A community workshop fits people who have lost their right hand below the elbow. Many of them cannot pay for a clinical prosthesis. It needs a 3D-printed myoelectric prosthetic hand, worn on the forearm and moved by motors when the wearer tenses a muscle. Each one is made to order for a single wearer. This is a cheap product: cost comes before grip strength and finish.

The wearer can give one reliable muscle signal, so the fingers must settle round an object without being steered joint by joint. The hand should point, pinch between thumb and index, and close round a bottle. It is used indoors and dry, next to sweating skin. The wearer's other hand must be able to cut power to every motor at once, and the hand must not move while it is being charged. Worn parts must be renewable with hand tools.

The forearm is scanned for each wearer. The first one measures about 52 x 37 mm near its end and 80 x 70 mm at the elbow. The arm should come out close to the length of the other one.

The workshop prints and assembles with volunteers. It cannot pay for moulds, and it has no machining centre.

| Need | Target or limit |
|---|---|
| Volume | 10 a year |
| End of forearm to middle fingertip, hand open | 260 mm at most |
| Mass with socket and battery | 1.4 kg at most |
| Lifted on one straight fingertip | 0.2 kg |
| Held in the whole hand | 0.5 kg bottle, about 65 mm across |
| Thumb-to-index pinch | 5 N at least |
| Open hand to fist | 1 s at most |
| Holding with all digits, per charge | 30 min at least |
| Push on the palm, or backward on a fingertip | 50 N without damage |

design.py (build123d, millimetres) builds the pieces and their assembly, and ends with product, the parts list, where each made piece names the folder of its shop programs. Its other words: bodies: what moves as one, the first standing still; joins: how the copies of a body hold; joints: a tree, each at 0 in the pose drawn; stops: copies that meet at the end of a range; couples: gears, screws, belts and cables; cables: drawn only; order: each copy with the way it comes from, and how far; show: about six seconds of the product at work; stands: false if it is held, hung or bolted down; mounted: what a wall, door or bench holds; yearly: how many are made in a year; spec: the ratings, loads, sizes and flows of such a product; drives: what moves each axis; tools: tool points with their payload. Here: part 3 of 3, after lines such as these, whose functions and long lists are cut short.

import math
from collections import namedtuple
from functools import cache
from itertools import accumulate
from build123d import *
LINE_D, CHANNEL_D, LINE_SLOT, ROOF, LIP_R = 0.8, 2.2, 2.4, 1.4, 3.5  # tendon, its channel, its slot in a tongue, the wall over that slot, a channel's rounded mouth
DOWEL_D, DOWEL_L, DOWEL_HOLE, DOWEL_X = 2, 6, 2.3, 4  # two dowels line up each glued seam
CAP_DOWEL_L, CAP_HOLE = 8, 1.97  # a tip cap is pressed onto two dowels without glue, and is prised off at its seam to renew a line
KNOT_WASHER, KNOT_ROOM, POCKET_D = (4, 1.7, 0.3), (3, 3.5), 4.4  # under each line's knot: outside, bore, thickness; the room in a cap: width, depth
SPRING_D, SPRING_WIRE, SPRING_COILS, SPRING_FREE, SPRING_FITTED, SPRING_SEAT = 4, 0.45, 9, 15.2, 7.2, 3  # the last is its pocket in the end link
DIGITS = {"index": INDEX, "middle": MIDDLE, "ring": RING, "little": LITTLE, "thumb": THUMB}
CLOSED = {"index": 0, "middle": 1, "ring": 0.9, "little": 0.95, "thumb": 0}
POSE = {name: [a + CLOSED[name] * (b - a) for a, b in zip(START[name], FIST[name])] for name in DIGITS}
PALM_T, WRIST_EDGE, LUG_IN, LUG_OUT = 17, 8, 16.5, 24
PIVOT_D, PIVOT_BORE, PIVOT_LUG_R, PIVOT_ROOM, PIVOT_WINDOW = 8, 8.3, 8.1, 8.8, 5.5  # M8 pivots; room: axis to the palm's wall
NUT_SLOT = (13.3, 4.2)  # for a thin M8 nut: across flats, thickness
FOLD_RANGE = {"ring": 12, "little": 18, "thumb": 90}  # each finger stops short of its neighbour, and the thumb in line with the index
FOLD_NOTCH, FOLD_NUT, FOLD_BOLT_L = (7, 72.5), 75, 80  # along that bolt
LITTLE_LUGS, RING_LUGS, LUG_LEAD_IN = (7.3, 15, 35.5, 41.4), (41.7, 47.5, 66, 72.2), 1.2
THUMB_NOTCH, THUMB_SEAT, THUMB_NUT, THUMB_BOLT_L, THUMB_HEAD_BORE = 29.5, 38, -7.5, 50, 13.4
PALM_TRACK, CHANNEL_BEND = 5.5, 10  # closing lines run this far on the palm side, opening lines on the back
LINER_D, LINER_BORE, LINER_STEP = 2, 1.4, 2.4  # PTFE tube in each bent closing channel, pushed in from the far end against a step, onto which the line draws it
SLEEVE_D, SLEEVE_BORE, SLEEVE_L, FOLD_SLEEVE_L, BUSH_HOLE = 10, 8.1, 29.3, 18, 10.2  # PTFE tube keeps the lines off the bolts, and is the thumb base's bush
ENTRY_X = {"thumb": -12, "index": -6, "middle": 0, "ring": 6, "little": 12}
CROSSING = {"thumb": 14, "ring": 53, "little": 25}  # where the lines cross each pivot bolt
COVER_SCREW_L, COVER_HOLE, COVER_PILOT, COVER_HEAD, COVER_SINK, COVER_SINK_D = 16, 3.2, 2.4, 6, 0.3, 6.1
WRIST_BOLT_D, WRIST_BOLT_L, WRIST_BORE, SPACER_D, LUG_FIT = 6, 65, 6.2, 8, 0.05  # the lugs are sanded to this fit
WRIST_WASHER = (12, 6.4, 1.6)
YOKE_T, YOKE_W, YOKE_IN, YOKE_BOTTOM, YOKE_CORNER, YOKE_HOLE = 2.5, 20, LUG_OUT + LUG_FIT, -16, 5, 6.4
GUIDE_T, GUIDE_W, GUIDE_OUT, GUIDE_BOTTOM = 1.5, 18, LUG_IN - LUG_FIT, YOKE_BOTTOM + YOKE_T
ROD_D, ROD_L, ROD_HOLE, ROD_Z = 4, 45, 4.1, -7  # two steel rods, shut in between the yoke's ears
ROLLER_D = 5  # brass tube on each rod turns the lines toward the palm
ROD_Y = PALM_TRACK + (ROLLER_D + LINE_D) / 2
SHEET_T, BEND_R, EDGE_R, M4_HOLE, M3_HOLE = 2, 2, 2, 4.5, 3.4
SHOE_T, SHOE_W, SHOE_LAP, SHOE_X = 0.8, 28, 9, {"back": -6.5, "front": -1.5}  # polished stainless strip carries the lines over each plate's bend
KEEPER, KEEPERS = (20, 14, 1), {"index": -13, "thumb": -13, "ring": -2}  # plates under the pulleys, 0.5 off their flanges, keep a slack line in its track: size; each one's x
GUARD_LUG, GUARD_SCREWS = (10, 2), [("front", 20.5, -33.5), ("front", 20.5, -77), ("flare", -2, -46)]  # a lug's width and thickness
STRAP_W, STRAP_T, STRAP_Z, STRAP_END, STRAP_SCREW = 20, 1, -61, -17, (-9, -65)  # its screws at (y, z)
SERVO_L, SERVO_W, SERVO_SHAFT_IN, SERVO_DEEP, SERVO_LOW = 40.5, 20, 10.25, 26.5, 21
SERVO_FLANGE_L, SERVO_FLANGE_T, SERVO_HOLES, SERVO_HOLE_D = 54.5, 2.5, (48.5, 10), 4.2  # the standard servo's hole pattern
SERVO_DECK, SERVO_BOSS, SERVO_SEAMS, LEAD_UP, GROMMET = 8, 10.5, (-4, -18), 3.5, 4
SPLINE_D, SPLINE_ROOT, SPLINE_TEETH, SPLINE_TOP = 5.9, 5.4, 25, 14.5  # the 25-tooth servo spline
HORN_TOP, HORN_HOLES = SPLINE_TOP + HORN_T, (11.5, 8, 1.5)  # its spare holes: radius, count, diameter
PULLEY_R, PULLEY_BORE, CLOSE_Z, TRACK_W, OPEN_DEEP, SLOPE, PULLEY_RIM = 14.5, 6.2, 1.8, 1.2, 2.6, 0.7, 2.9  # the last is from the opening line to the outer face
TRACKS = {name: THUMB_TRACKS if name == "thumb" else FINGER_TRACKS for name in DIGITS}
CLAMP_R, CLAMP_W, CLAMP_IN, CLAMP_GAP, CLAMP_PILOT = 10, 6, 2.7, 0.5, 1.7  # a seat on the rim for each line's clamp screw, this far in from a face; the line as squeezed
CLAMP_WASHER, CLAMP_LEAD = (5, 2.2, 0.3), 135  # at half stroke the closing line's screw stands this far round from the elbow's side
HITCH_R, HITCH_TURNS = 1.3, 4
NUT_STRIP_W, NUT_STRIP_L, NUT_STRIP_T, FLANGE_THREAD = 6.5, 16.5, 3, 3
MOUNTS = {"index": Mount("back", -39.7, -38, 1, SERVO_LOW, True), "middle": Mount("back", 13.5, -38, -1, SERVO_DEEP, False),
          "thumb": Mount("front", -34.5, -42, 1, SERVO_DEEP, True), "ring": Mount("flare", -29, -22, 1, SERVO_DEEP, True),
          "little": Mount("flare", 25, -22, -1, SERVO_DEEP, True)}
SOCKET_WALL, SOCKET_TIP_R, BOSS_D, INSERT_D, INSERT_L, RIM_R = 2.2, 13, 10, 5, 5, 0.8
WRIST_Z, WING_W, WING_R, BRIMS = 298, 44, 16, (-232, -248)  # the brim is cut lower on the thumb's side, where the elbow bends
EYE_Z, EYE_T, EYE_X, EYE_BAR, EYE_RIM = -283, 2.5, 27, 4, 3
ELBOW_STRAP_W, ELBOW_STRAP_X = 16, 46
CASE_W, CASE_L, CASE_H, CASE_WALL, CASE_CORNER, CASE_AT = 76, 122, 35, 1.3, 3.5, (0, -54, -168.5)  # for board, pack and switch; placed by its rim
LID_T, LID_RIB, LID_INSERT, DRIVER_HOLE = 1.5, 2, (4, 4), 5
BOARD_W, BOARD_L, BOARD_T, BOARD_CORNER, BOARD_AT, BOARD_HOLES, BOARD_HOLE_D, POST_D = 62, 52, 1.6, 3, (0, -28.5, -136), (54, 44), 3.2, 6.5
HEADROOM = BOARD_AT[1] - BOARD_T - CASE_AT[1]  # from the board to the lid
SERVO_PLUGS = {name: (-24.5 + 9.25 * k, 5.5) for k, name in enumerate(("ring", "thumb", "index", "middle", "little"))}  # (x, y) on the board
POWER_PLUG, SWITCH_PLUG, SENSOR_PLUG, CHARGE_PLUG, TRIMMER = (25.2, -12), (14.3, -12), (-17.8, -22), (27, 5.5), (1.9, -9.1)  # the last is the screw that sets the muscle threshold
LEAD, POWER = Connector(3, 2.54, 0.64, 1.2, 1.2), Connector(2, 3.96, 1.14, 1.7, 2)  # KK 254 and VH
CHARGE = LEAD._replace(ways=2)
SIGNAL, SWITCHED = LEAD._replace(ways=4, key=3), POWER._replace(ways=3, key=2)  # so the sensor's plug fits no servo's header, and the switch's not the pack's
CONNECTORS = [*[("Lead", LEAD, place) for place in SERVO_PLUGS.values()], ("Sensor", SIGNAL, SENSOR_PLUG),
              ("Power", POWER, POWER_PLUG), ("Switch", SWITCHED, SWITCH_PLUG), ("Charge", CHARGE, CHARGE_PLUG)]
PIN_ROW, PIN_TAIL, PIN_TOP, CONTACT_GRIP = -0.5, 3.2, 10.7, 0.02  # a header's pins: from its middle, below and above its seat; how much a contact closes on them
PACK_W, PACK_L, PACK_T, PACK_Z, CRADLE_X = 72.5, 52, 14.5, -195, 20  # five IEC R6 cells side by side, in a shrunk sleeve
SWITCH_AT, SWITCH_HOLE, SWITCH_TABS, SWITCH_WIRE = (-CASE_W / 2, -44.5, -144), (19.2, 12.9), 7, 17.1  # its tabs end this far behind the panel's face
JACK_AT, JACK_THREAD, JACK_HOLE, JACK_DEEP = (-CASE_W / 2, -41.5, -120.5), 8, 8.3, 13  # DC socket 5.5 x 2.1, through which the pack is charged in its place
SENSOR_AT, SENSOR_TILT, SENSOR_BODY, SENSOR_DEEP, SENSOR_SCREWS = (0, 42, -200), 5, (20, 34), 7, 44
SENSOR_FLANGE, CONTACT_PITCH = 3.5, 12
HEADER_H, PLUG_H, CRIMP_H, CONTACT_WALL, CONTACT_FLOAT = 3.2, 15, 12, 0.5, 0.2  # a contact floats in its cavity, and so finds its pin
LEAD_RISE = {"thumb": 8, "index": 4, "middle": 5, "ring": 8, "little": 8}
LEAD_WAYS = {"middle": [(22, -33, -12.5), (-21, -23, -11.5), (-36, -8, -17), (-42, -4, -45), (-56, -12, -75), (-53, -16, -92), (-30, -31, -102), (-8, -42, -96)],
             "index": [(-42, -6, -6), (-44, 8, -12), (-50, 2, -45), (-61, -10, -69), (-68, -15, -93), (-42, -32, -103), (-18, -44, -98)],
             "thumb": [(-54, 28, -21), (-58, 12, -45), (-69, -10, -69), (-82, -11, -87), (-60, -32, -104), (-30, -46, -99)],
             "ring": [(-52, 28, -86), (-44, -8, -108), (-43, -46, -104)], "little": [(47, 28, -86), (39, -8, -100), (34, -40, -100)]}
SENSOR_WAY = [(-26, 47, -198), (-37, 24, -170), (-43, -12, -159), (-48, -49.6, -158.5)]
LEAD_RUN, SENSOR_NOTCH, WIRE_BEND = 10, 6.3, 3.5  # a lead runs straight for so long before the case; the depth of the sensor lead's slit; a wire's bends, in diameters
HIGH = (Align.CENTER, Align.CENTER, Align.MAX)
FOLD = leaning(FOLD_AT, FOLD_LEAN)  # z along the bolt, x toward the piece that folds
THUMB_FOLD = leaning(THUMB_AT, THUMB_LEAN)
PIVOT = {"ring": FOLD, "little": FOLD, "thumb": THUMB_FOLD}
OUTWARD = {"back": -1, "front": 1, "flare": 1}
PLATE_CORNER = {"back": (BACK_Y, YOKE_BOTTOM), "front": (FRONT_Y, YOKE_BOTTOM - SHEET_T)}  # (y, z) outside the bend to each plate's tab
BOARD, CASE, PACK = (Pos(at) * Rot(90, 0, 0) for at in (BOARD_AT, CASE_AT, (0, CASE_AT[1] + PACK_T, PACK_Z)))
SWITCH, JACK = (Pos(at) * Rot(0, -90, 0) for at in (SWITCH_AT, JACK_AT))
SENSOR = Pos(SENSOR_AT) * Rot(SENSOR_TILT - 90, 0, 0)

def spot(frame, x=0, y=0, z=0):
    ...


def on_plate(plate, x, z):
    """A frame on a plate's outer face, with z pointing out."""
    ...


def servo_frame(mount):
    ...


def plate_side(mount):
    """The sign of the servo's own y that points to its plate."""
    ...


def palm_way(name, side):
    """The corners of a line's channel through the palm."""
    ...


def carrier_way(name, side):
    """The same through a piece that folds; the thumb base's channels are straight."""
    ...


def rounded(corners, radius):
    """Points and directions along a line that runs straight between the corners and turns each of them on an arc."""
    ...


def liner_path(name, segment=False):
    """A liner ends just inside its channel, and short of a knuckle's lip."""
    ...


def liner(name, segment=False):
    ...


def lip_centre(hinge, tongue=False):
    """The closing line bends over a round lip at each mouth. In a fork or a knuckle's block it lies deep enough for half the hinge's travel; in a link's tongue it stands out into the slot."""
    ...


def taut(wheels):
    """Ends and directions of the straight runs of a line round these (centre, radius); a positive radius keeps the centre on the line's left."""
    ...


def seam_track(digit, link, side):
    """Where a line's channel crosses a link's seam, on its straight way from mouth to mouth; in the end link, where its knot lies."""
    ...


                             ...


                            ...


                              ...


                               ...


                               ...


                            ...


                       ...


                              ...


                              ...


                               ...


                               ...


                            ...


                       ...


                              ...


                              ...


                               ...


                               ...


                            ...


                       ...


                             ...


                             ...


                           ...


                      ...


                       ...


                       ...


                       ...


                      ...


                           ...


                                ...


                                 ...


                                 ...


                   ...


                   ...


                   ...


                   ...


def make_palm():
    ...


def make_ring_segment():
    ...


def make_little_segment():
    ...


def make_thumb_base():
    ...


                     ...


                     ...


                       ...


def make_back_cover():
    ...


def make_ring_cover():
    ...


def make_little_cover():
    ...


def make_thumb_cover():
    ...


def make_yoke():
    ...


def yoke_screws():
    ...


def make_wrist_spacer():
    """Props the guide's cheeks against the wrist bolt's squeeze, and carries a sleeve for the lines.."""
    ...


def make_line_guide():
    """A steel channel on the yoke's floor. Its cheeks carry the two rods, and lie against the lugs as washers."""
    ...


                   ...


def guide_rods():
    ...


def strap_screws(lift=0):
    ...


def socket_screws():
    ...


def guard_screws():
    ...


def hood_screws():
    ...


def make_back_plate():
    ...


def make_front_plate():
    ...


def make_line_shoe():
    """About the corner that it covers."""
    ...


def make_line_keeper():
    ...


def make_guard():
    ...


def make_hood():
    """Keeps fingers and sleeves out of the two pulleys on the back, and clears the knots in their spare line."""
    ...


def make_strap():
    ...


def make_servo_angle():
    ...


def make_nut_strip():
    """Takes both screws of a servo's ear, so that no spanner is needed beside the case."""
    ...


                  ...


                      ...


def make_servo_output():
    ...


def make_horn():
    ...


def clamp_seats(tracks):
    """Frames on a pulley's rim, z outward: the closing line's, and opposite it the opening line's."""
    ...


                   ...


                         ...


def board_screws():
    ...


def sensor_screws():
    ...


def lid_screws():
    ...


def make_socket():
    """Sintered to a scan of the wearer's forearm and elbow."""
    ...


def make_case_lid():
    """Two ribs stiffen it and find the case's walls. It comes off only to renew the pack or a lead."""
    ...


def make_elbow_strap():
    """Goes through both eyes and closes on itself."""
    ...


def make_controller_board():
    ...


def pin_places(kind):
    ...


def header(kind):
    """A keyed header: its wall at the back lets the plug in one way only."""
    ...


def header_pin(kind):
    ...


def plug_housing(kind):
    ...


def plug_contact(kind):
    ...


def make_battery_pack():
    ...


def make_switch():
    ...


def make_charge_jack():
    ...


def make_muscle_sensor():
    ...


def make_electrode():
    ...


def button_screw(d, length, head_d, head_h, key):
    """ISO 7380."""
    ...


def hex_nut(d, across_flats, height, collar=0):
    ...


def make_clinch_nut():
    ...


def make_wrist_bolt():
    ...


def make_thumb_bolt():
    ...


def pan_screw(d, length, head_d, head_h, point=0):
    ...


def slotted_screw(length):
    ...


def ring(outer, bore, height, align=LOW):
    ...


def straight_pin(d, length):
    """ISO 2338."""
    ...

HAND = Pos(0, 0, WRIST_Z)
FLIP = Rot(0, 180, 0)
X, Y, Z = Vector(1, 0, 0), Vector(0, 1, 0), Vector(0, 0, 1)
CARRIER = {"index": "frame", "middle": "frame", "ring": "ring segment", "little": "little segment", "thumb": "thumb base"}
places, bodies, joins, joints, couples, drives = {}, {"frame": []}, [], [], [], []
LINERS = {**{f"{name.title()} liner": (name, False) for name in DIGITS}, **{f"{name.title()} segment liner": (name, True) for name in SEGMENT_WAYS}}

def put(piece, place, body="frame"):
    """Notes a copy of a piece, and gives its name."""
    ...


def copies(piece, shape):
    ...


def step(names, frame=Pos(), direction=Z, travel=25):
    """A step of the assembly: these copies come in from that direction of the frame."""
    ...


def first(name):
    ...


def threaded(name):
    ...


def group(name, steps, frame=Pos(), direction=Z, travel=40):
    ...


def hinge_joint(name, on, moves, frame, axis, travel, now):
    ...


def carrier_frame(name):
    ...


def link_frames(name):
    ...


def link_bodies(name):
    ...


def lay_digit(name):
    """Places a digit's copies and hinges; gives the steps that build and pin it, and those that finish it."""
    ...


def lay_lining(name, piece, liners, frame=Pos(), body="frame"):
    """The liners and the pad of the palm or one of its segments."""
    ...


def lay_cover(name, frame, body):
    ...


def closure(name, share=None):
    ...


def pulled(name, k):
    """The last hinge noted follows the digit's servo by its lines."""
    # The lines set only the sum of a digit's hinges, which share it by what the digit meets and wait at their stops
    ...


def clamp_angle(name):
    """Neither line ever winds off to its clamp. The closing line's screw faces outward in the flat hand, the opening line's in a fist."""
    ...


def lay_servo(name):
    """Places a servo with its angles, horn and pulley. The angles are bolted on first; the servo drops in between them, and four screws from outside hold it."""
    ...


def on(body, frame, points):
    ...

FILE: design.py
def wrist_way(name, side, hub, radius):
    """From the pulley over the shoe on the chassis's bend to the palm: round a roller to the near side, or round the spacer's sleeve to the far one."""
    out, bend = OUTWARD[MOUNTS[name].plate], BEND_R + SHEET_T
    face, top = PLATE_CORNER["back" if out < 0 else "front"]
    turn = (Vector(-ROD_Y, ROD_Z), (ROLLER_D + LINE_D) / 2) if side == out else (Vector(0, 0), (SLEEVE_D + LINE_D) / 2)
    runs = taut([(Vector(-out * hub.Y, hub.Z), side * radius), (Vector(bend - abs(face), top - bend), -bend - SHOE_T - LINE_D / 2), turn,
                 (Vector(-out * side * PALM_TRACK, WRIST_EDGE - 1), 0)])
    along_flange = math.sqrt(PULLEY_R ** 2 - radius ** 2) if (ENTRY_X[name] - hub.X) * MOUNTS[name].way < 0 else 1  # a line that runs off toward the horn
    runs.insert(1, (runs[0][0] + runs[0][1] * along_flange, runs[0][1]))
    gone = [0, 0, *accumulate((b - a).length for (a, _), (b, _) in zip(runs[1:], runs[2:]))]
    drift = (ENTRY_X[name] - side * MOUNTS[name].way * LINE_D / 2 - hub.X) / gone[-1]
    return [(Vector(hub.X + drift * length, -out * point.X, point.Y), Vector(drift, -out * head.X, head.Y).normalized()) for (point, head), length in zip(runs, gone)]


def tendon(name, side):
    """side 1: the closing line, on the palm side of every pin; -1: the opening line, on the back."""
    mount, digit, frame = MOUNTS[name], DIGITS[name], servo_frame(MOUNTS[name])
    sense, tracks = side * plate_side(mount), TRACKS[name]
    radius, height = (tracks.close, HORN_TOP + CLOSE_Z) if side > 0 else (tracks.open, HORN_TOP + tracks.open_z)
    wrist = wrist_way(name, side, spot(frame, z=height), radius)
    # from its loose tail past the clamp screw and round the pulley
    seen, clamp = spot(frame.inverse(), *wrist[0][0]), clamp_angle(name) + 90 * (side - 1) * sense
    leave, land = sense * (math.degrees(math.atan2(sense * seen.Y, seen.X)) % 360), clamp + sense * (45 if side > 0 else 80)
    out, screw = CLAMP_R + LINE_D / 2, HORN_TOP + clamp_seats(tracks)[side < 0].position.Z
    tail = [(Vector(PULLEY_R - LINE_D, -sense * (CLAMP_W - LINE_D) / 2, screw), -X), (Vector(out, 0, screw - 1.5 * side), Y * sense),
            (Vector(CLAMP_R, sense * (CLAMP_W + 1 + LINE_D) / 2, height), Vector(-0.6, 0.8 * sense))]
    if side > 0 and mount.plate == "back":  # the spare line is hitched into a knot
        hitch = [Vector(-HITCH_R, 0, 0).rotate(Axis.Y, 90 * k) for k in range(4 * HITCH_TURNS, 0, -1)]
        tail[:0] = [(Vector(PULLEY_R + HITCH_R + LINE_D, sense * ((len(hitch) - k) * LINE_D / 3 - CLAMP_W / 2), screw + HITCH_R) + arm, arm.cross(Y).normalized()) for k, arm in enumerate(hitch)]
    wrap = [(Vector(radius, 0, height).rotate(Axis.Z, turn), (Y * sense).rotate(Axis.Z, turn)) for turn in (land + (leave - land) * k / 3 for k in range(4))]
    through = on(f"{name} pulley", frame * Rot(0, 0, clamp), tail) + on(f"{name} pulley", frame, wrap[:1]) + on("frame", frame, wrap[1:])
    # through wrist and palm
    inside = rounded(palm_way(name, side), CHANNEL_BEND)
    through += on("frame", Pos(), wrist[1:-1] + inside[:-1])
    if name in PIVOT:
        through += on("frame", Pos(), [(inside[-1][0] - inside[-1][1], inside[-1][1])])
        if name == "thumb" and side > 0:
            through += on(CARRIER[name], THUMB_FOLD, [(Vector(0, (SLEEVE_D + LINE_D) / 2, CROSSING[name]), X)])
        inside = rounded(carrier_way(name, side), CHANNEL_BEND)
        through += on(CARRIER[name], carrier_frame(name), [(inside[0][0] + inside[0][1], inside[0][1]), *inside[1:-1]])
    through += on(CARRIER[name], carrier_frame(name), [(inside[-1][0] - inside[-1][1], inside[-1][1])])
    # through the digit to the knot under its cap
    parent = CARRIER[name]
    for k, (link, body, hinge) in enumerate(zip(link_frames(name), link_bodies(name), digit.hinges)):
        before = link * Rot(POSE[name][k + 1], 0, 0)
        if side > 0:
            through += on(parent, before, [(Vector(0, hinge.close, lip_centre(hinge).Y), Z)] if k else [])
            through += on(body, link, [(Vector(0, hinge.close, -lip_centre(hinge, k > 0).Y), Z)])
        else:
            through += on(parent, before, [(Vector(0, -hinge.open, -0.5), Z)]) + on(body, link, [(Vector(0, -hinge.open, 0.5), Z)])
        parent = body
    washer = digit.links[-1] + (SPRING_FITTED - SPRING_SEAT if side < 0 else 0)
    through += on(body, link, [(Vector(0, seam_track(digit, k, side), washer + rise), Z) for rise in (0, 2)])
    return {"d": LINE_D, "finish": "light grey plastic", "through": through}


def plug_frame(place):
    return BOARD * Pos(*place, BOARD_T)


def into_plug(place, height, across=0):
    """The corner over a plug, at this height above the board, and the wire's end in it."""
    return [spot(plug_frame(place), across, PIN_ROW, z) for z in (height, CRIMP_H)]


def wire(corners, colour, kind=POWER):
    return {"d": kind.wire, "finish": f"{colour} plastic", "through": on("frame", Pos(), rounded(corners, WIRE_BEND * kind.wire))}


def supply_wires():
    """The pack's two leads to their plug, and the switch's two wires to theirs, close under the lid."""
    height, wires = HEADROOM - POWER.wire / 2 - 0.2, []
    for side, colour in ((-1, "red"), (1, "black")):
        over, end = into_plug(POWER_PLUG, height, side * POWER.pitch / 2)
        wires.append(wire([(over.X, over.Y + 3, PACK_Z + PACK_L / 2), (over.X, over.Y + 3, PACK_Z + PACK_L / 2 + 3), over - Z * 11, over, end], colour))
        over, end = into_plug(SWITCH_PLUG, height, side * SWITCHED.pitch)
        tab = [spot(SWITCH, side * SWITCH_TABS / 2, 0, -SWITCH_WIRE - out) for out in (0, 12)]
        wires.append(wire([*tab, over + Vector(-9, 0, side * 7), over, end], "red"))
    return wires


def charge_wires():
    """From the jack across the board, under the servos' leads, to their plug."""
    wires = []
    for side, colour in ((-1, "red"), (1, "black")):
        over, end = into_plug(CHARGE_PLUG, PLUG_H + 5, side * CHARGE.pitch / 2)
        run = [spot(JACK, side * CHARGE.pitch / 2, 0, -JACK_DEEP - out) for out in (0, 32)]
        wires.append(wire([*run, Vector(over.X - 8, over.Y, run[0].Z), over, end], colour, CHARGE))
    return wires


def lead(corners, plug, height, kind=LEAD):
    """A flat three-core lead along these corners to its plug on the board: signal, plus, minus."""
    points = rounded([*corners, *into_plug(plug, height)], 6)
    points.insert(-1, (spot(plug_frame(plug), 0, PIN_ROW, PLUG_H), points[-1][1]))
    across, sides = X, []
    for (_, direction), (_, ahead) in zip(points[::-1], points[-1:] + points[:0:-1]):
        axis = ahead.cross(direction)
        across = across.rotate(Axis((0, 0, 0), axis), ahead.get_angle(direction)) if axis.length > 1e-6 else across
        sides.insert(0, across)
    cores = [[core * kind.wire] * (len(points) - 2) + [pin.position.X] * 2 for core, pin in zip((-1, 0, 1), pin_places(kind))]
    return [{"d": kind.wire, "finish": f"{colour} plastic", "through": on("frame", Pos(), [(point + side * shift, direction) for (point, direction), side, shift in zip(points, sides, shifts)])}
            for shifts, colour in zip(cores, ("white", "red", "black"))]


def servo_lead(name):
    frame, low = servo_frame(MOUNTS[name]), LEAD_UP - MOUNTS[name].deep
    notch = spot(CASE, SERVO_PLUGS[name][0], CASE_L / 2 + LEAD_RUN, -LEAD.wire / 2)
    return lead([*[spot(frame, -SERVO_SHAFT_IN - GROMMET - rise, 0, low) for rise in (0, LEAD_RISE[name])], *LEAD_WAYS[name], notch], SERVO_PLUGS[name], HEADROOM - LEAD.wire / 2)


def sensor_lead():
    return lead([spot(SENSOR, -SENSOR_BODY[0] / 2, 0, SENSOR_FLANGE + 1.5), *SENSOR_WAY], SENSOR_PLUG, BOARD_AT[1] - BOARD_T - SENSOR_WAY[-1][1], SIGNAL)

# ---------------------------------------------------------------- the order of assembly
def lay_hand():
    palm, built, finish, covers = put("Palm", Pos()), {}, [], []
    carriers = {}
    for name in ("ring", "little", "thumb"):
        carriers[name] = put(CARRIER[name].capitalize(), carrier_frame(name), CARRIER[name])
        hinge_joint(f"{name} fold", "frame", CARRIER[name], PIVOT[name] * Pos(0, 0, CROSSING[name]), Z, FOLD_RANGE[name], POSE[name][0])
        pulled(name, 0)
    for name in DIGITS:
        built[name], last = lay_digit(name)
        finish += last
    nuts = [put("Pivot nut", PIVOT[name] * Pos(0, 0, at) * Rot(0, 0, 30)) for name, at in (("ring", FOLD_NUT), ("thumb", THUMB_NUT + NUT_SLOT[1] - 4))]
    bolts = [put("Fold bolt", FOLD * FLIP), put("Thumb bolt", THUMB_FOLD * Pos(0, 0, THUMB_SEAT))]
    # The pivot bolts carry no end load, and are turned only finger-tight
    joins.extend([bolt, nut, "glue"] for bolt, nut in zip(bolts, nuts))  # cyanoacrylate thread locker, of the grade that is made for plastics
    steps = [first(palm), *lay_lining("palm", palm, [f"{name.title()} liner" for name in DIGITS]), *built["middle"], *built["index"], step(nuts, direction=-Y)]
    for name, lugs in (("ring", RING_LUGS), ("little", LITTLE_LUGS)):
        lining = lay_lining(name, carriers[name], [f"{name.title()} segment liner"], carrier_frame(name), CARRIER[name])
        steps += group(CARRIER[name], [first(carriers[name]), *lining, *built[name]], FOLD, X)
        steps.append(step(put("Fold sleeve", FOLD * Pos(0, 0, (lugs[1] + lugs[2] - FOLD_SLEEVE_L) / 2)), direction=-Y))
    bush = put("Sleeve", THUMB_FOLD * Pos(0, 0, (THUMB_NOTCH - SLEEVE_L) / 2))
    steps += group(CARRIER["thumb"], [first(carriers["thumb"]), step(bush, THUMB_FOLD, Z, SLEEVE_L + 5), *built["thumb"]], THUMB_FOLD, X)
    steps += [step(bolts[0], FOLD, -Z, FOLD_BOLT_L + 5), step(bolts[1], THUMB_FOLD, Z, THUMB_BOLT_L + 15)]
    for name in ("ring", "little", "thumb"):
        covers += lay_cover(name, carrier_frame(name), CARRIER[name])
    return steps, finish + covers + lay_cover("back", Pos(), "frame")


def lay_arm():
    """The order of assembly. Each line is knotted at its tip and threaded on as the hand is built; it is drawn to length and clamped on its pulley once the wrist is bolted."""
    hand, finish = lay_hand()
    back, front, socket = put("Back plate", Pos()), put("Front plate", Pos()), put("Socket", Pos())
    yoke, guide = put("Yoke", Pos()), put("Line guide", Pos())
    rods = [put("Guide rod", place * Pos(0, 0, -ROD_L / 2)) for place in guide_rods()]
    rollers = [put("Roller", place * Pos(0, 0, -SLEEVE_L / 2)) for place in guide_rods()]
    drive = {name: lay_servo(name) for name in MOUNTS}
    sideways = Rot(0, 90, 0)
    lined = {"back": [first(back)], "front": [first(front)]}
    for plate, sheet in (("back", back), ("front", front)):
        seats = [("Line shoe", Pos(SHOE_X[plate], *PLATE_CORNER[plate]) * Rot(0, 0, 90 - 90 * OUTWARD[plate]), Y + Z),
                 *[("Line keeper", on_plate(MOUNTS[name].plate, x, MOUNTS[name].z), Z) for name, x in KEEPERS.items() if OUTWARD[MOUNTS[name].plate] == OUTWARD[plate]]]
        for piece, place, direction in seats:
            joins.append([put(piece, place), sheet, "glue"])
            lined[plate].append(step(joins[-1][0], place, direction))
    for plate, sheet, screws in (("back", back, hood_screws()), ("front", front, guard_screws())):
        for place in screws:
            joins.append([put("Clinch nut", place * FLIP * Pos(0, 0, SHEET_T)), sheet, "press"])
            lined[plate].insert(1, step(joins[-1][0], place, -Z, 10))
    chassis = [*lined["back"], *drive["index"], *drive["middle"],
               *group("front plate", [*lined["front"], *drive["thumb"], *drive["ring"], *drive["little"]], direction=Y),
               step(yoke), *group("guide", [first(guide), step(rollers), step(rods, direction=X, travel=ROD_L)]), step([put("Yoke screw", place) for place in yoke_screws()]),
               step([put("M4 nut", place * FLIP * Pos(0, 0, GUIDE_T + YOKE_T + 2 * SHEET_T)) for place in yoke_screws()], direction=-Z)]
    chassis.append(threaded(put("Strap", Pos())))  # passed between the two rows of servos
    for place in strap_screws():
        chassis += [step(put("Strap washer", place * Pos(0, 0, STRAP_T)), place), step(put("Strap screw", place * Pos(0, 0, STRAP_T + 0.5)), place),
                    step(put("M3 nut", place * FLIP * Pos(0, 0, SHEET_T)), place, -Z, 10)]
    seats = [("Insert", place * Pos(0, 0, -SHEET_T)) for place in socket_screws()] + [("Lid insert", place) for place in lid_screws()]
    inserts = [put(*seat) for seat in seats]
    joins.extend([insert, socket, "press"] for insert in inserts)  # knurled, and melted in with an iron
    sensor = put("Muscle sensor", SENSOR)
    electrodes = [put("Electrode", SENSOR * Pos(0, k * CONTACT_PITCH, -SENSOR_DEEP)) for k in (-1, 0, 1)]
    switch, elbow_strap = put("Switch", SWITCH), put("Elbow strap", Pos(0, 0, EYE_Z))
    joins.append([switch, socket, "snap"])
    board, headers, plugs = put("Controller board", BOARD), [], []
    for name, kind, place in CONNECTORS:
        frame = plug_frame(place)
        pins, contacts = ([put(f"{name} {piece}", frame * pin) for pin in pin_places(kind)] for piece in ("header pin", "plug contact"))
        headers.append(step([put(f"{name} header", frame), *pins], BOARD))
        plugs.append(step([put(f"{name} plug", frame), *contacts], BOARD))
        joins.extend([pin, board, "solder"] for pin in pins)
        joins.extend([contact, pin, "press"] for contact, pin in zip(contacts, pins))  # spring contacts and a latch, unplugged by hand
    spacer = [first(put("Wrist spacer", sideways)), step(put("Sleeve", sideways * Pos(0, 0, -SLEEVE_L / 2)), direction=X, travel=SLEEVE_L + 5)]
    return [first(socket), *[step(insert, place) for insert, (_, place) in zip(inserts, seats)], threaded(elbow_strap),
            step([sensor, *electrodes], SENSOR), step([put("Sensor screw", place * Pos(0, 0, SENSOR_FLANGE)) for place in sensor_screws()], SENSOR),
            *group("controller", [first(board), *headers], BOARD, travel=45), step([put("Board screw", place * Pos(0, 0, BOARD_T)) for place in board_screws()], BOARD, travel=40),
            step(put("Charge jack", JACK), JACK), step(put("Jack nut", JACK * FLIP * Pos(0, 0, CASE_WALL) * Rot(0, 0, 30)), JACK, -Z, JACK_DEEP),
            step(switch, SWITCH), *group("chassis", chassis, travel=140), *[step(put("Socket screw", place), place) for place in socket_screws()],
            *group("spacer", spacer), *group("hand", hand),
            step(put("Wrist washer", sideways * Pos(0, 0, YOKE_IN + YOKE_T)), direction=X),
            step(put("Wrist bolt", sideways * Pos(0, 0, YOKE_IN + YOKE_T + WRIST_WASHER[2])), direction=X, travel=WRIST_BOLT_L + 5),
            step(put("Wrist nut", sideways * FLIP * Pos(0, 0, YOKE_IN + YOKE_T)), direction=-X), *finish,
            step(put("Guard", Pos()), direction=Y, travel=45), *[step(put("Guard screw", place * Pos(0, 0, GUARD_LUG[1])), place, travel=40) for place in guard_screws()],
            step(put("Hood", Pos()), direction=-Y, travel=45), *[step(put("Guard screw", place * Pos(0, 0, GUARD_LUG[1])), place, travel=40) for place in hood_screws()],
            step(put("Battery pack", PACK), PACK), *plugs,
            step(put("Case lid", CASE), CASE), step([put("Lid screw", place * Pos(0, 0, LID_T)) for place in lid_screws()], CASE)]


order = lay_arm()

if __name__ == "__main__":
    assembly = Compound(children=[
        *copies("Palm", make_palm()),  # Palm
        *copies("Ring segment", make_ring_segment()),  # Ring segment
        *copies("Little segment", make_little_segment()),  # Little segment
        *copies("Thumb base", make_thumb_base()),  # Thumb base
        *copies("Back cover", make_back_cover()),  # Back cover
        *copies("Ring cover", make_ring_cover()),  # Ring cover
        *copies("Little cover", make_little_cover()),  # Little cover
        *copies("Thumb cover", make_thumb_cover()),  # Thumb cover
        *copies("Index first root", make_index_first_root()),  # Index first root
        *copies("Ring first root", make_ring_first_root()),  # Ring first root
        *copies("Finger first head", make_finger_first_head()),  # Finger first head
        *copies("Finger second root", make_finger_second_root()),  # Finger second root
        *copies("Finger second head", make_finger_second_head()),  # Finger second head
        *copies("Finger end link", make_finger_end_link()),  # Finger end link
        *copies("Finger tip", make_finger_tip()),  # Finger tip
        *copies("Middle first root", make_middle_first_root()),  # Middle first root
        *copies("Middle first head", make_middle_first_head()),  # Middle first head
        *copies("Middle second root", make_middle_second_root()),  # Middle second root
        *copies("Middle second head", make_middle_second_head()),  # Middle second head
        *copies("Middle end link", make_middle_end_link()),  # Middle end link
        *copies("Middle tip", make_middle_tip()),  # Middle tip
        *copies("Little first root", make_little_first_root()),  # Little first root
        *copies("Little first head", make_little_first_head()),  # Little first head
        *copies("Little second root", make_little_second_root()),  # Little second root
        *copies("Little second head", make_little_second_head()),  # Little second head
        *copies("Little end link", make_little_end_link()),  # Little end link
        *copies("Little tip", make_little_tip()),  # Little tip
        *copies("Thumb first root", make_thumb_first_root()),  # Thumb first root
        *copies("Thumb first head", make_thumb_first_head()),  # Thumb first head
        *copies("Thumb end link", make_thumb_end_link()),  # Thumb end link
        *copies("Thumb tip", make_thumb_tip()),  # Thumb tip
        *copies("Index knuckle cover", make_index_knuckle_cover()),  # Index knuckle cover
        *copies("Middle knuckle cover", make_middle_knuckle_cover()),  # Middle knuckle cover
        *copies("Little knuckle cover", make_little_knuckle_cover()),  # Little knuckle cover
        *copies("Index nail", make_index_nail()),  # Index nail
        *copies("Thumb nail", make_thumb_nail()),  # Thumb nail
        *copies("Finger pad", make_finger_pad()),  # Finger pad
        *copies("Thumb pad", make_thumb_pad()),  # Thumb pad
        *copies("Palm pad", make_palm_pad()),  # Palm pad
        *copies("Ring pad", make_ring_pad()),  # Ring pad
        *copies("Little pad", make_little_pad()),  # Little pad
        *copies("Take-up spring", make_take_up_spring()),  # Take-up spring
        *copies("Pin 13", make_pin_13()),  # Pin 13
        *copies("Pin 15", make_pin_15()),  # Pin 15
        *copies("Pin 17", make_pin_17()),  # Pin 17
        *copies("Pin 20", make_pin_20()),  # Pin 20
        *copies("Yoke", make_yoke()),  # Yoke
        *copies("Wrist spacer", make_wrist_spacer()),  # Wrist spacer
        *copies("Line guide", make_line_guide()),  # Line guide
        *copies("Roller", make_roller()),  # Roller
        *copies("Back plate", make_back_plate()),  # Back plate
        *copies("Front plate", make_front_plate()),  # Front plate
        *copies("Guard", make_guard()),  # Guard
        *copies("Hood", make_hood()),  # Hood
        *copies("Line shoe", make_line_shoe()),  # Line shoe
        *copies("Line keeper", make_line_keeper()),  # Line keeper
        *copies("Strap", make_strap()),  # Strap
        *copies("Servo angle", make_servo_angle()),  # Servo angle
        *copies("Nut strip", make_nut_strip()),  # Nut strip
        *copies("Pulley", make_pulley()),  # Pulley
        *copies("Red pulley", make_pulley()),  # Red pulley
        *copies("Thumb pulley", make_thumb_pulley()),  # Thumb pulley
        *copies("Socket", make_socket()),  # Socket
        *copies("Case lid", make_case_lid()),  # Case lid
        *copies("Controller board", make_controller_board()),  # Controller board
        *copies("Servo", make_servo()),  # Servo
        *copies("Low servo", make_low_servo()),  # Low servo
        *copies("Servo output", make_servo_output()),  # Servo output
        *copies("Low servo output", make_servo_output()),  # Low servo output
        *copies("Servo horn", make_horn()),  # Servo horn
        *copies("Low servo horn", make_horn()),  # Low servo horn
        *copies("Battery pack", make_battery_pack()),  # Battery pack
        *copies("Elbow strap", make_elbow_strap()),  # Elbow strap
        *copies("Switch", make_switch()),  # Switch
        *copies("Charge jack", make_charge_jack()),  # Charge jack
        *copies("Jack nut", hex_nut(JACK_THREAD, 13, 4)),  # Jack nut
        *copies("Muscle sensor", make_muscle_sensor()),  # Muscle sensor
        *copies("Electrode", make_electrode()),  # Electrode
        *copies("Wrist bolt", make_wrist_bolt()),  # Wrist bolt
        *copies("Thumb bolt", make_thumb_bolt()),  # Thumb bolt
        *copies("Index liner", liner("index")),  # Index liner
        *copies("Middle liner", liner("middle")),  # Middle liner
        *copies("Ring liner", liner("ring")),  # Ring liner
        *copies("Little liner", liner("little")),  # Little liner
        *copies("Thumb liner", liner("thumb")),  # Thumb liner
        *copies("Ring segment liner", liner("ring", segment=True)),  # Ring segment liner
        *copies("Little segment liner", liner("little", segment=True)),  # Little segment liner
        *copies("Sleeve", ring(SLEEVE_D, SLEEVE_BORE, SLEEVE_L)),  # Sleeve
        *copies("Fold sleeve", ring(SLEEVE_D, SLEEVE_BORE, FOLD_SLEEVE_L)),  # Fold sleeve
        *copies("Lead header", header(LEAD)),  # Lead header
        *copies("Lead header pin", header_pin(LEAD)),  # Lead header pin
        *copies("Lead plug", plug_housing(LEAD)),  # Lead plug
        *copies("Lead plug contact", plug_contact(LEAD)),  # Lead plug contact
        *copies("Sensor header", header(SIGNAL)),  # Sensor header
        *copies("Sensor header pin", header_pin(SIGNAL)),  # Sensor header pin
        *copies("Sensor plug", plug_housing(SIGNAL)),  # Sensor plug
        *copies("Sensor plug contact", plug_contact(SIGNAL)),  # Sensor plug contact
        *copies("Power header", header(POWER)),  # Power header
        *copies("Power header pin", header_pin(POWER)),  # Power header pin
        *copies("Power plug", plug_housing(POWER)),  # Power plug
        *copies("Power plug contact", plug_contact(POWER)),  # Power plug contact
        *copies("Switch header", header(SWITCHED)),  # Switch header
        *copies("Switch header pin", header_pin(SWITCHED)),  # Switch header pin
        *copies("Switch plug", plug_housing(SWITCHED)),  # Switch plug
        *copies("Switch plug contact", plug_contact(SWITCHED)),  # Switch plug contact
        *copies("Charge header", header(CHARGE)),  # Charge header
        *copies("Charge header pin", header_pin(CHARGE)),  # Charge header pin
        *copies("Charge plug", plug_housing(CHARGE)),  # Charge plug
        *copies("Charge plug contact", plug_contact(CHARGE)),  # Charge plug contact
        *copies("Fold bolt", button_screw(PIVOT_D, FOLD_BOLT_L, 14, 4.4, 5)),  # Fold bolt
        *copies("Pivot nut", hex_nut(PIVOT_D, 13, 4)),  # Pivot nut
        *copies("Wrist nut", hex_nut(WRIST_BOLT_D, 10, 5.2, 1.8)),  # Wrist nut
        *copies("Wrist washer", ring(*WRIST_WASHER)),  # Wrist washer
        *copies("Cover screw", slotted_screw(COVER_SCREW_L)),  # Cover screw
        *copies("Yoke screw", button_screw(4, 14, 7.6, 2.2, 2.5)),  # Yoke screw
        *copies("Dowel", straight_pin(DOWEL_D, DOWEL_L)),  # Dowel
        *copies("Cap dowel", straight_pin(DOWEL_D, CAP_DOWEL_L)),  # Cap dowel
        *copies("Knot washer", ring(*KNOT_WASHER)),  # Knot washer
        *copies("Guide rod", straight_pin(ROD_D, ROD_L)),  # Guide rod
        *copies("Foot screw", button_screw(4, 10, 7.6, 2.2, 2.5)),  # Foot screw
        *copies("Socket screw", button_screw(4, 6, 7.6, 2.2, 2.5)),  # Socket screw
        *copies("M4 nut", hex_nut(4, 7, 3.2, 1.8)),  # M4 nut
        *copies("Flange screw", button_screw(3, 8, 5.7, 1.65, 2)),  # Flange screw
        *copies("Strap screw", button_screw(3, 8, 5.7, 1.65, 2)),  # Strap screw
        *copies("Strap washer", ring(7, 3.2, 0.5)),  # Strap washer
        *copies("M3 nut", hex_nut(3, 5.5, 2.4, 1.6)),  # M3 nut
        *copies("Horn screw", pan_screw(3, 8, 5.6, 2.4)),  # Horn screw
        *copies("Pulley screw", pan_screw(2.2, 6.5, 4.2, 1.8, 1.8)),  # Pulley screw
        *copies("Clamp screw", pan_screw(2.2, 6.5, 4.2, 1.8, 1.8)),  # Clamp screw
        *copies("Clamp washer", ring(*CLAMP_WASHER)),  # Clamp washer
        *copies("Board screw", pan_screw(2.9, 9.5, 5.5, 2.4, 2.3)),  # Board screw
        *copies("Sensor screw", pan_screw(2.9, 9.5, 5.5, 2.4, 2.3)),  # Sensor screw
        *copies("Insert", ring(INSERT_D, 4, INSERT_L, HIGH)),  # Insert
        *copies("Lid insert", ring(LID_INSERT[0], 3, LID_INSERT[1], HIGH)),  # Lid insert
        *copies("Clinch nut", make_clinch_nut()),  # Clinch nut
        *copies("Guard screw", button_screw(3, 6, 5.7, 1.65, 2)),  # Guard screw
        *copies("Lid screw", button_screw(3, 6, 5.7, 1.65, 2)),  # Lid screw
    ])

BLACK, RED, WHITE, STEEL = "#2b2c2f plastic", "#e8382a plastic", "white plastic", "zinc steel"


def made(piece, material, finish, **more):
    return {piece: {"folder": piece.lower().replace(" ", "_").replace("-", "_"), "material": material, "finish": finish, **more}}


SERVO = "standard hobby servo 6 V 2.5 A, 1.0 N m, 67 rpm, travel 180 deg"
HORN = "round horn 28 mm for a 25-tooth spline"
LOW_SERVO = "low-profile hobby servo 6 V 2.5 A, 1.0 N m, 67 rpm, travel 180 deg"
SENSOR_UNIT = "active dry EMG electrode with amplifier, 3.3 V 10 mA"
SPLINE_THREAD = [{"male": False, "d": 3, "pitch": 0.5, "from": [0, 0, SPLINE_TOP], "to": [0, 0, SPLINE_TOP - 7]}]
pieces = {
    "Servo": {"bought": SERVO, "finish": "#202022 plastic", "material": "ABS", "grams": 52},
    "Servo output": {"bought": SERVO, "finish": "brass", "material": "brass C360", "grams": 3, "threads": SPLINE_THREAD},
    "Low servo": {"bought": LOW_SERVO, "finish": "#30312f plastic", "material": "ABS", "grams": 42},
    "Low servo output": {"bought": LOW_SERVO, "finish": "brass", "material": "brass C360", "grams": 3, "threads": SPLINE_THREAD},
    "Servo horn": {"bought": HORN, "finish": WHITE, "material": "PA6", "grams": 2},
    "Low servo horn": {"bought": HORN, "finish": "black plastic", "material": "PA6", "grams": 2},
    "Muscle sensor": {"bought": SENSOR_UNIT, "finish": "dark grey plastic", "material": "ABS", "grams": 10},
    "Electrode": {"bought": SENSOR_UNIT, "finish": "stainless steel", "material": "stainless steel 316", "grams": 1},
    "Battery pack": {"bought": "NiMH battery pack 6 V 2000 mAh, 10 A, five welded AA cells with a 7 A resettable fuse inside", "finish": "green plastic", "material": "PVC", "grams": 133},
    "Elbow strap": {"bought": f"hook-and-loop strap {ELBOW_STRAP_W} mm wide", "finish": "black fabric", "material": "fabric", "grams": 3},
    "Knot washer": {"bought": "plain washer for M1.6, 1.7 x 4 x 0.3", "finish": "stainless steel", "material": "stainless steel 304"},
    **{piece: {"bought": f"PTFE tube {size}, {length} long", "finish": finish, "material": "PTFE"} for piece, size, length, finish in (
        ("Sleeve", "10 x 8", SLEEVE_L, WHITE), ("Fold sleeve", "10 x 8", FOLD_SLEEVE_L, BLACK))},
    **{piece: {"bought": f"PTFE tube {LINER_D} x {LINER_BORE}, {liner_path(*which).length:.0f} long", "finish": WHITE, "material": "PTFE", "flexible": True}
       for piece, which in LINERS.items()},
    "Charge jack": {"bought": "JACK 5.5x2.1"}, "Jack nut": {"bought": f"ISO4035 M{JACK_THREAD}x1"},
    "Switch": {"bought": "SWITCH rocker"}, "Insert": {"bought": f"INSERT M4x{INSERT_L}"}, "Lid insert": {"bought": f"INSERT M3x{LID_INSERT[1]}"},
    "Dowel": {"bought": f"ISO2338 {DOWEL_D}x{DOWEL_L}"}, "Cap dowel": {"bought": f"ISO2338 {DOWEL_D}x{CAP_DOWEL_L}"}, "Guide rod": {"bought": f"ISO2338 {ROD_D}x{ROD_L}"},
    **{piece: {"bought": size, "finish": STEEL} for piece, size in {
        "Wrist bolt": f"ISO4017 M6x{WRIST_BOLT_L}", "Wrist nut": "ISO7040 M6", "Fold bolt": f"ISO7380 M8x{FOLD_BOLT_L}", "Thumb bolt": f"ISO4762 M8x{THUMB_BOLT_L}",
        "Pivot nut": "ISO4035 M8", "Cover screw": f"WOOD 3x{COVER_SCREW_L}", "Lid screw": "ISO7380 M3x6", "Guard screw": "ISO7380 M3x6", "Clinch nut": "CLINCH M3",
        "Yoke screw": "ISO7380 M4x14",
        "Foot screw": "ISO7380 M4x10", "Socket screw": "ISO7380 M4x6", "M4 nut": "ISO10511 M4", "Flange screw": "ISO7380 M3x8", "Strap screw": "ISO7380 M3x8",
        "Strap washer": "ISO7089 M3", "M3 nut": "ISO10511 M3", "Horn screw": "ISO7045 M3x8", "Pulley screw": "TAPPING 2.2x6.5", "Board screw": "TAPPING 2.9x9.5",
        "Sensor screw": "TAPPING 2.9x9.5", "Clamp screw": "TAPPING 2.2x6.5", "Clamp washer": "ISO7089 M2", "Wrist washer": "ISO7089 M6"}.items()},
    **made("Socket", "PA12", "#1d1d1f plastic"), **made("Strap", "fabric", "black fabric"), **made("Controller board", "FR4", "green plastic"),
    **made("Take-up spring", "spring steel", "steel"), **made("Roller", "brass C260", "brass"),
    **made("Wrist spacer", "aluminium 6061-T6", "aluminium"), **made("Red pulley", "ABS", RED, folder="pulley"),
    **made("Line guide", "stainless steel 304", "stainless steel"), **made("Line shoe", "stainless steel 304", "stainless steel")}
for name, kind, amps in (("Lead", LEAD, 4), ("Sensor", SIGNAL, 4), ("Power", POWER, 10), ("Switch", SWITCHED, 10), ("Charge", CHARGE, 4)):
    for part, metal, sold_as in (("header", "pin", "keyed pin header"), ("plug", "contact", "keyed crimp plug")):
        unit = f"{sold_as} {kind.ways}-way {kind.pitch} mm, {amps} A"
        pieces[f"{name} {part}"] = {"bought": unit, "finish": WHITE, "material": "PA6", "grams": 0.4}
        pieces[f"{name} {part} {metal}"] = {"bought": unit, "finish": "brass", "material": "brass C260"}
for piece in ("Yoke", "Back plate", "Front plate", "Servo angle"):
    pieces |= made(piece, "aluminium 5052-H32", "aluminium")
pieces |= made("Nut strip", "stainless steel 304", "stainless steel", threads=[
    {"male": False, "d": FLANGE_THREAD, "pitch": 0.5, "from": [0, y, 0], "to": [0, y, NUT_STRIP_T]} for y in (-SERVO_HOLES[1] / 2, SERVO_HOLES[1] / 2)])
for piece in places:
    if piece.startswith("Pin"):
        pieces |= made(piece, "brass C360", "brass")
    elif piece.endswith("pad"):
        pieces |= made(piece, "rubber", "black rubber")
    elif piece not in pieces:
        pieces |= made(piece, "ABS", RED if "knuckle cover" in piece or piece == "Thumb cover" else WHITE if "nail" in piece else BLACK)

# Rail 6 V: NiMH pack, fused inside its sleeve -> 1 mm2 leads -> J7 -> J9 -> rocker switch, which is the stop and cuts every drive -> a resettable fuse for each of J1 to J5.
#   A servo takes 0.5 A running, 1.25 A at its rated torque and 2.5 A stalled. Pack, switch and wires have 0.14 ohm, a fuse 0.2, and the shunt in each servo's return 0.05.
#   The controller closes the digits until each meets something, tightens one at a time for 0.3 s with 1.75 A, and eases it to 0.6 A, which friction and the squeezed pads hold.
#   A fuse holds 0.75 A, rides out that pulse, and trips for certain at 1.5 A; one stalled servo draws 2.1 A, and five 1.8 A each. The watchdog stops the pulses if the program hangs.
# Charging: a 12 V adapter -> jack -> J10 -> 22 ohm and a diode -> pack, ahead of the switch. That is 0.2 A, a tenth of the capacity, which the cells bear when full.
#   The diode leaves the jack dead, and the adapter holds the controller in reset, so the hand cannot be used on the cord.
# Rail 3.3 V, 15 mA: from the 6 V rail through a diode, a hold-up capacitor and a regulator, for controller and muscle sensor; it stands down to 3.9 V at the pack.
# Ring, thumb, index, middle and little servo: driver and potentiometer inside each case; three-core leads to J1 to J5, pulses from PD4 to PD0, currents on ADC5 to ADC1.
# Muscle sensor: three-core lead to J6, read on ADC6 against the threshold trimmer on ADC7; ADC0 reads the pack's voltage. There are no brakes, joint encoders or fans.
# Tendons: ten braided polyethylene lines of 890 N, each knotted under its digit's tip cap and clamped on its pulley, where it is also tightened.
#   An opening line is set by feel: with the digit open it is drawn until its spring shuts, and eased 1.8 mm. A fist takes 22 to 32 mm of closing line, and lets a spring out by 2.3 mm at most.
#   A knock folds an open finger 25 deg and frees 3 mm of closing line; it would take 14 mm to lift that out of its track.
#   The thumb folds to its stop with its pad facing the index's, which meets it with the knuckle at 87 deg.
cables = [tendon(name, side) for name in DIGITS for side in (1, -1)]
for name in DIGITS:
    cables += servo_lead(name)
cables += sensor_lead() + supply_wires() + charge_wires()


def grip(seconds, **shares):
    return {"move": {f"{name} servo": closure(name, share) - closure(name) for name, share in shares.items()}, "seconds": seconds}


show = [grip(1, middle=0, ring=0, little=0),  # open
        grip(1, index=0.39, thumb=0.57),  # pinch
        grip(0.6, index=0, thumb=0),
        grip(1, index=0.3, middle=0.45, ring=0.45, little=0.45, thumb=0.45),  # round a bottle
        grip(0.5, thumb=0),
        grip(1, index=1, middle=1, ring=1, little=1),  # fist
        grip(0.6, thumb=0.6),
        grip(0.4, thumb=0),
        grip(0.8, **CLOSED)]  # point

product = {
    "name": "Myoelectric hand prosthesis", "yearly": 10, "pieces": pieces, "bodies": bodies, "joins": joins, "joints": joints, "couples": couples, "drives": drives,
    "stops": [{"joint": f"{name} fold", "at": travel - POSE[name][0], "between": [f"{CARRIER[name].capitalize()}-1", "Palm-1"]} for name, travel in FOLD_RANGE.items()],
    "cables": cables, "order": order, "show": show,
    "stands": False, "mounted": ["Socket-1"],  # worn on the forearm, not bolted down
    "tools": [{"on": bodies[link_bodies(name)[-1]][0], "at": spot(HAND * link_frames(name)[-1], 0, 4, digit.links[-1] + digit.cap / 2), "payload_kg": 0.2}
              for name, digit in DIGITS.items()],
    "spec": {"volts": 6, "loads": [{"on": "Palm-1", "newtons": 50, "way": [0, -1, 0], "at": [-10, PALM_T / 2, WRIST_Z + 70]},  # a push on the palm
                                   {"on": "Wrist bolt-1", "newtons": 350, "way": [0, 0, -1]},  # the pull of all lines together, with every servo stalled
                                   {"on": "Red pulley-1", "newtons": 95, "way": [0, 0, 1]}],
             "grams": 1100}}
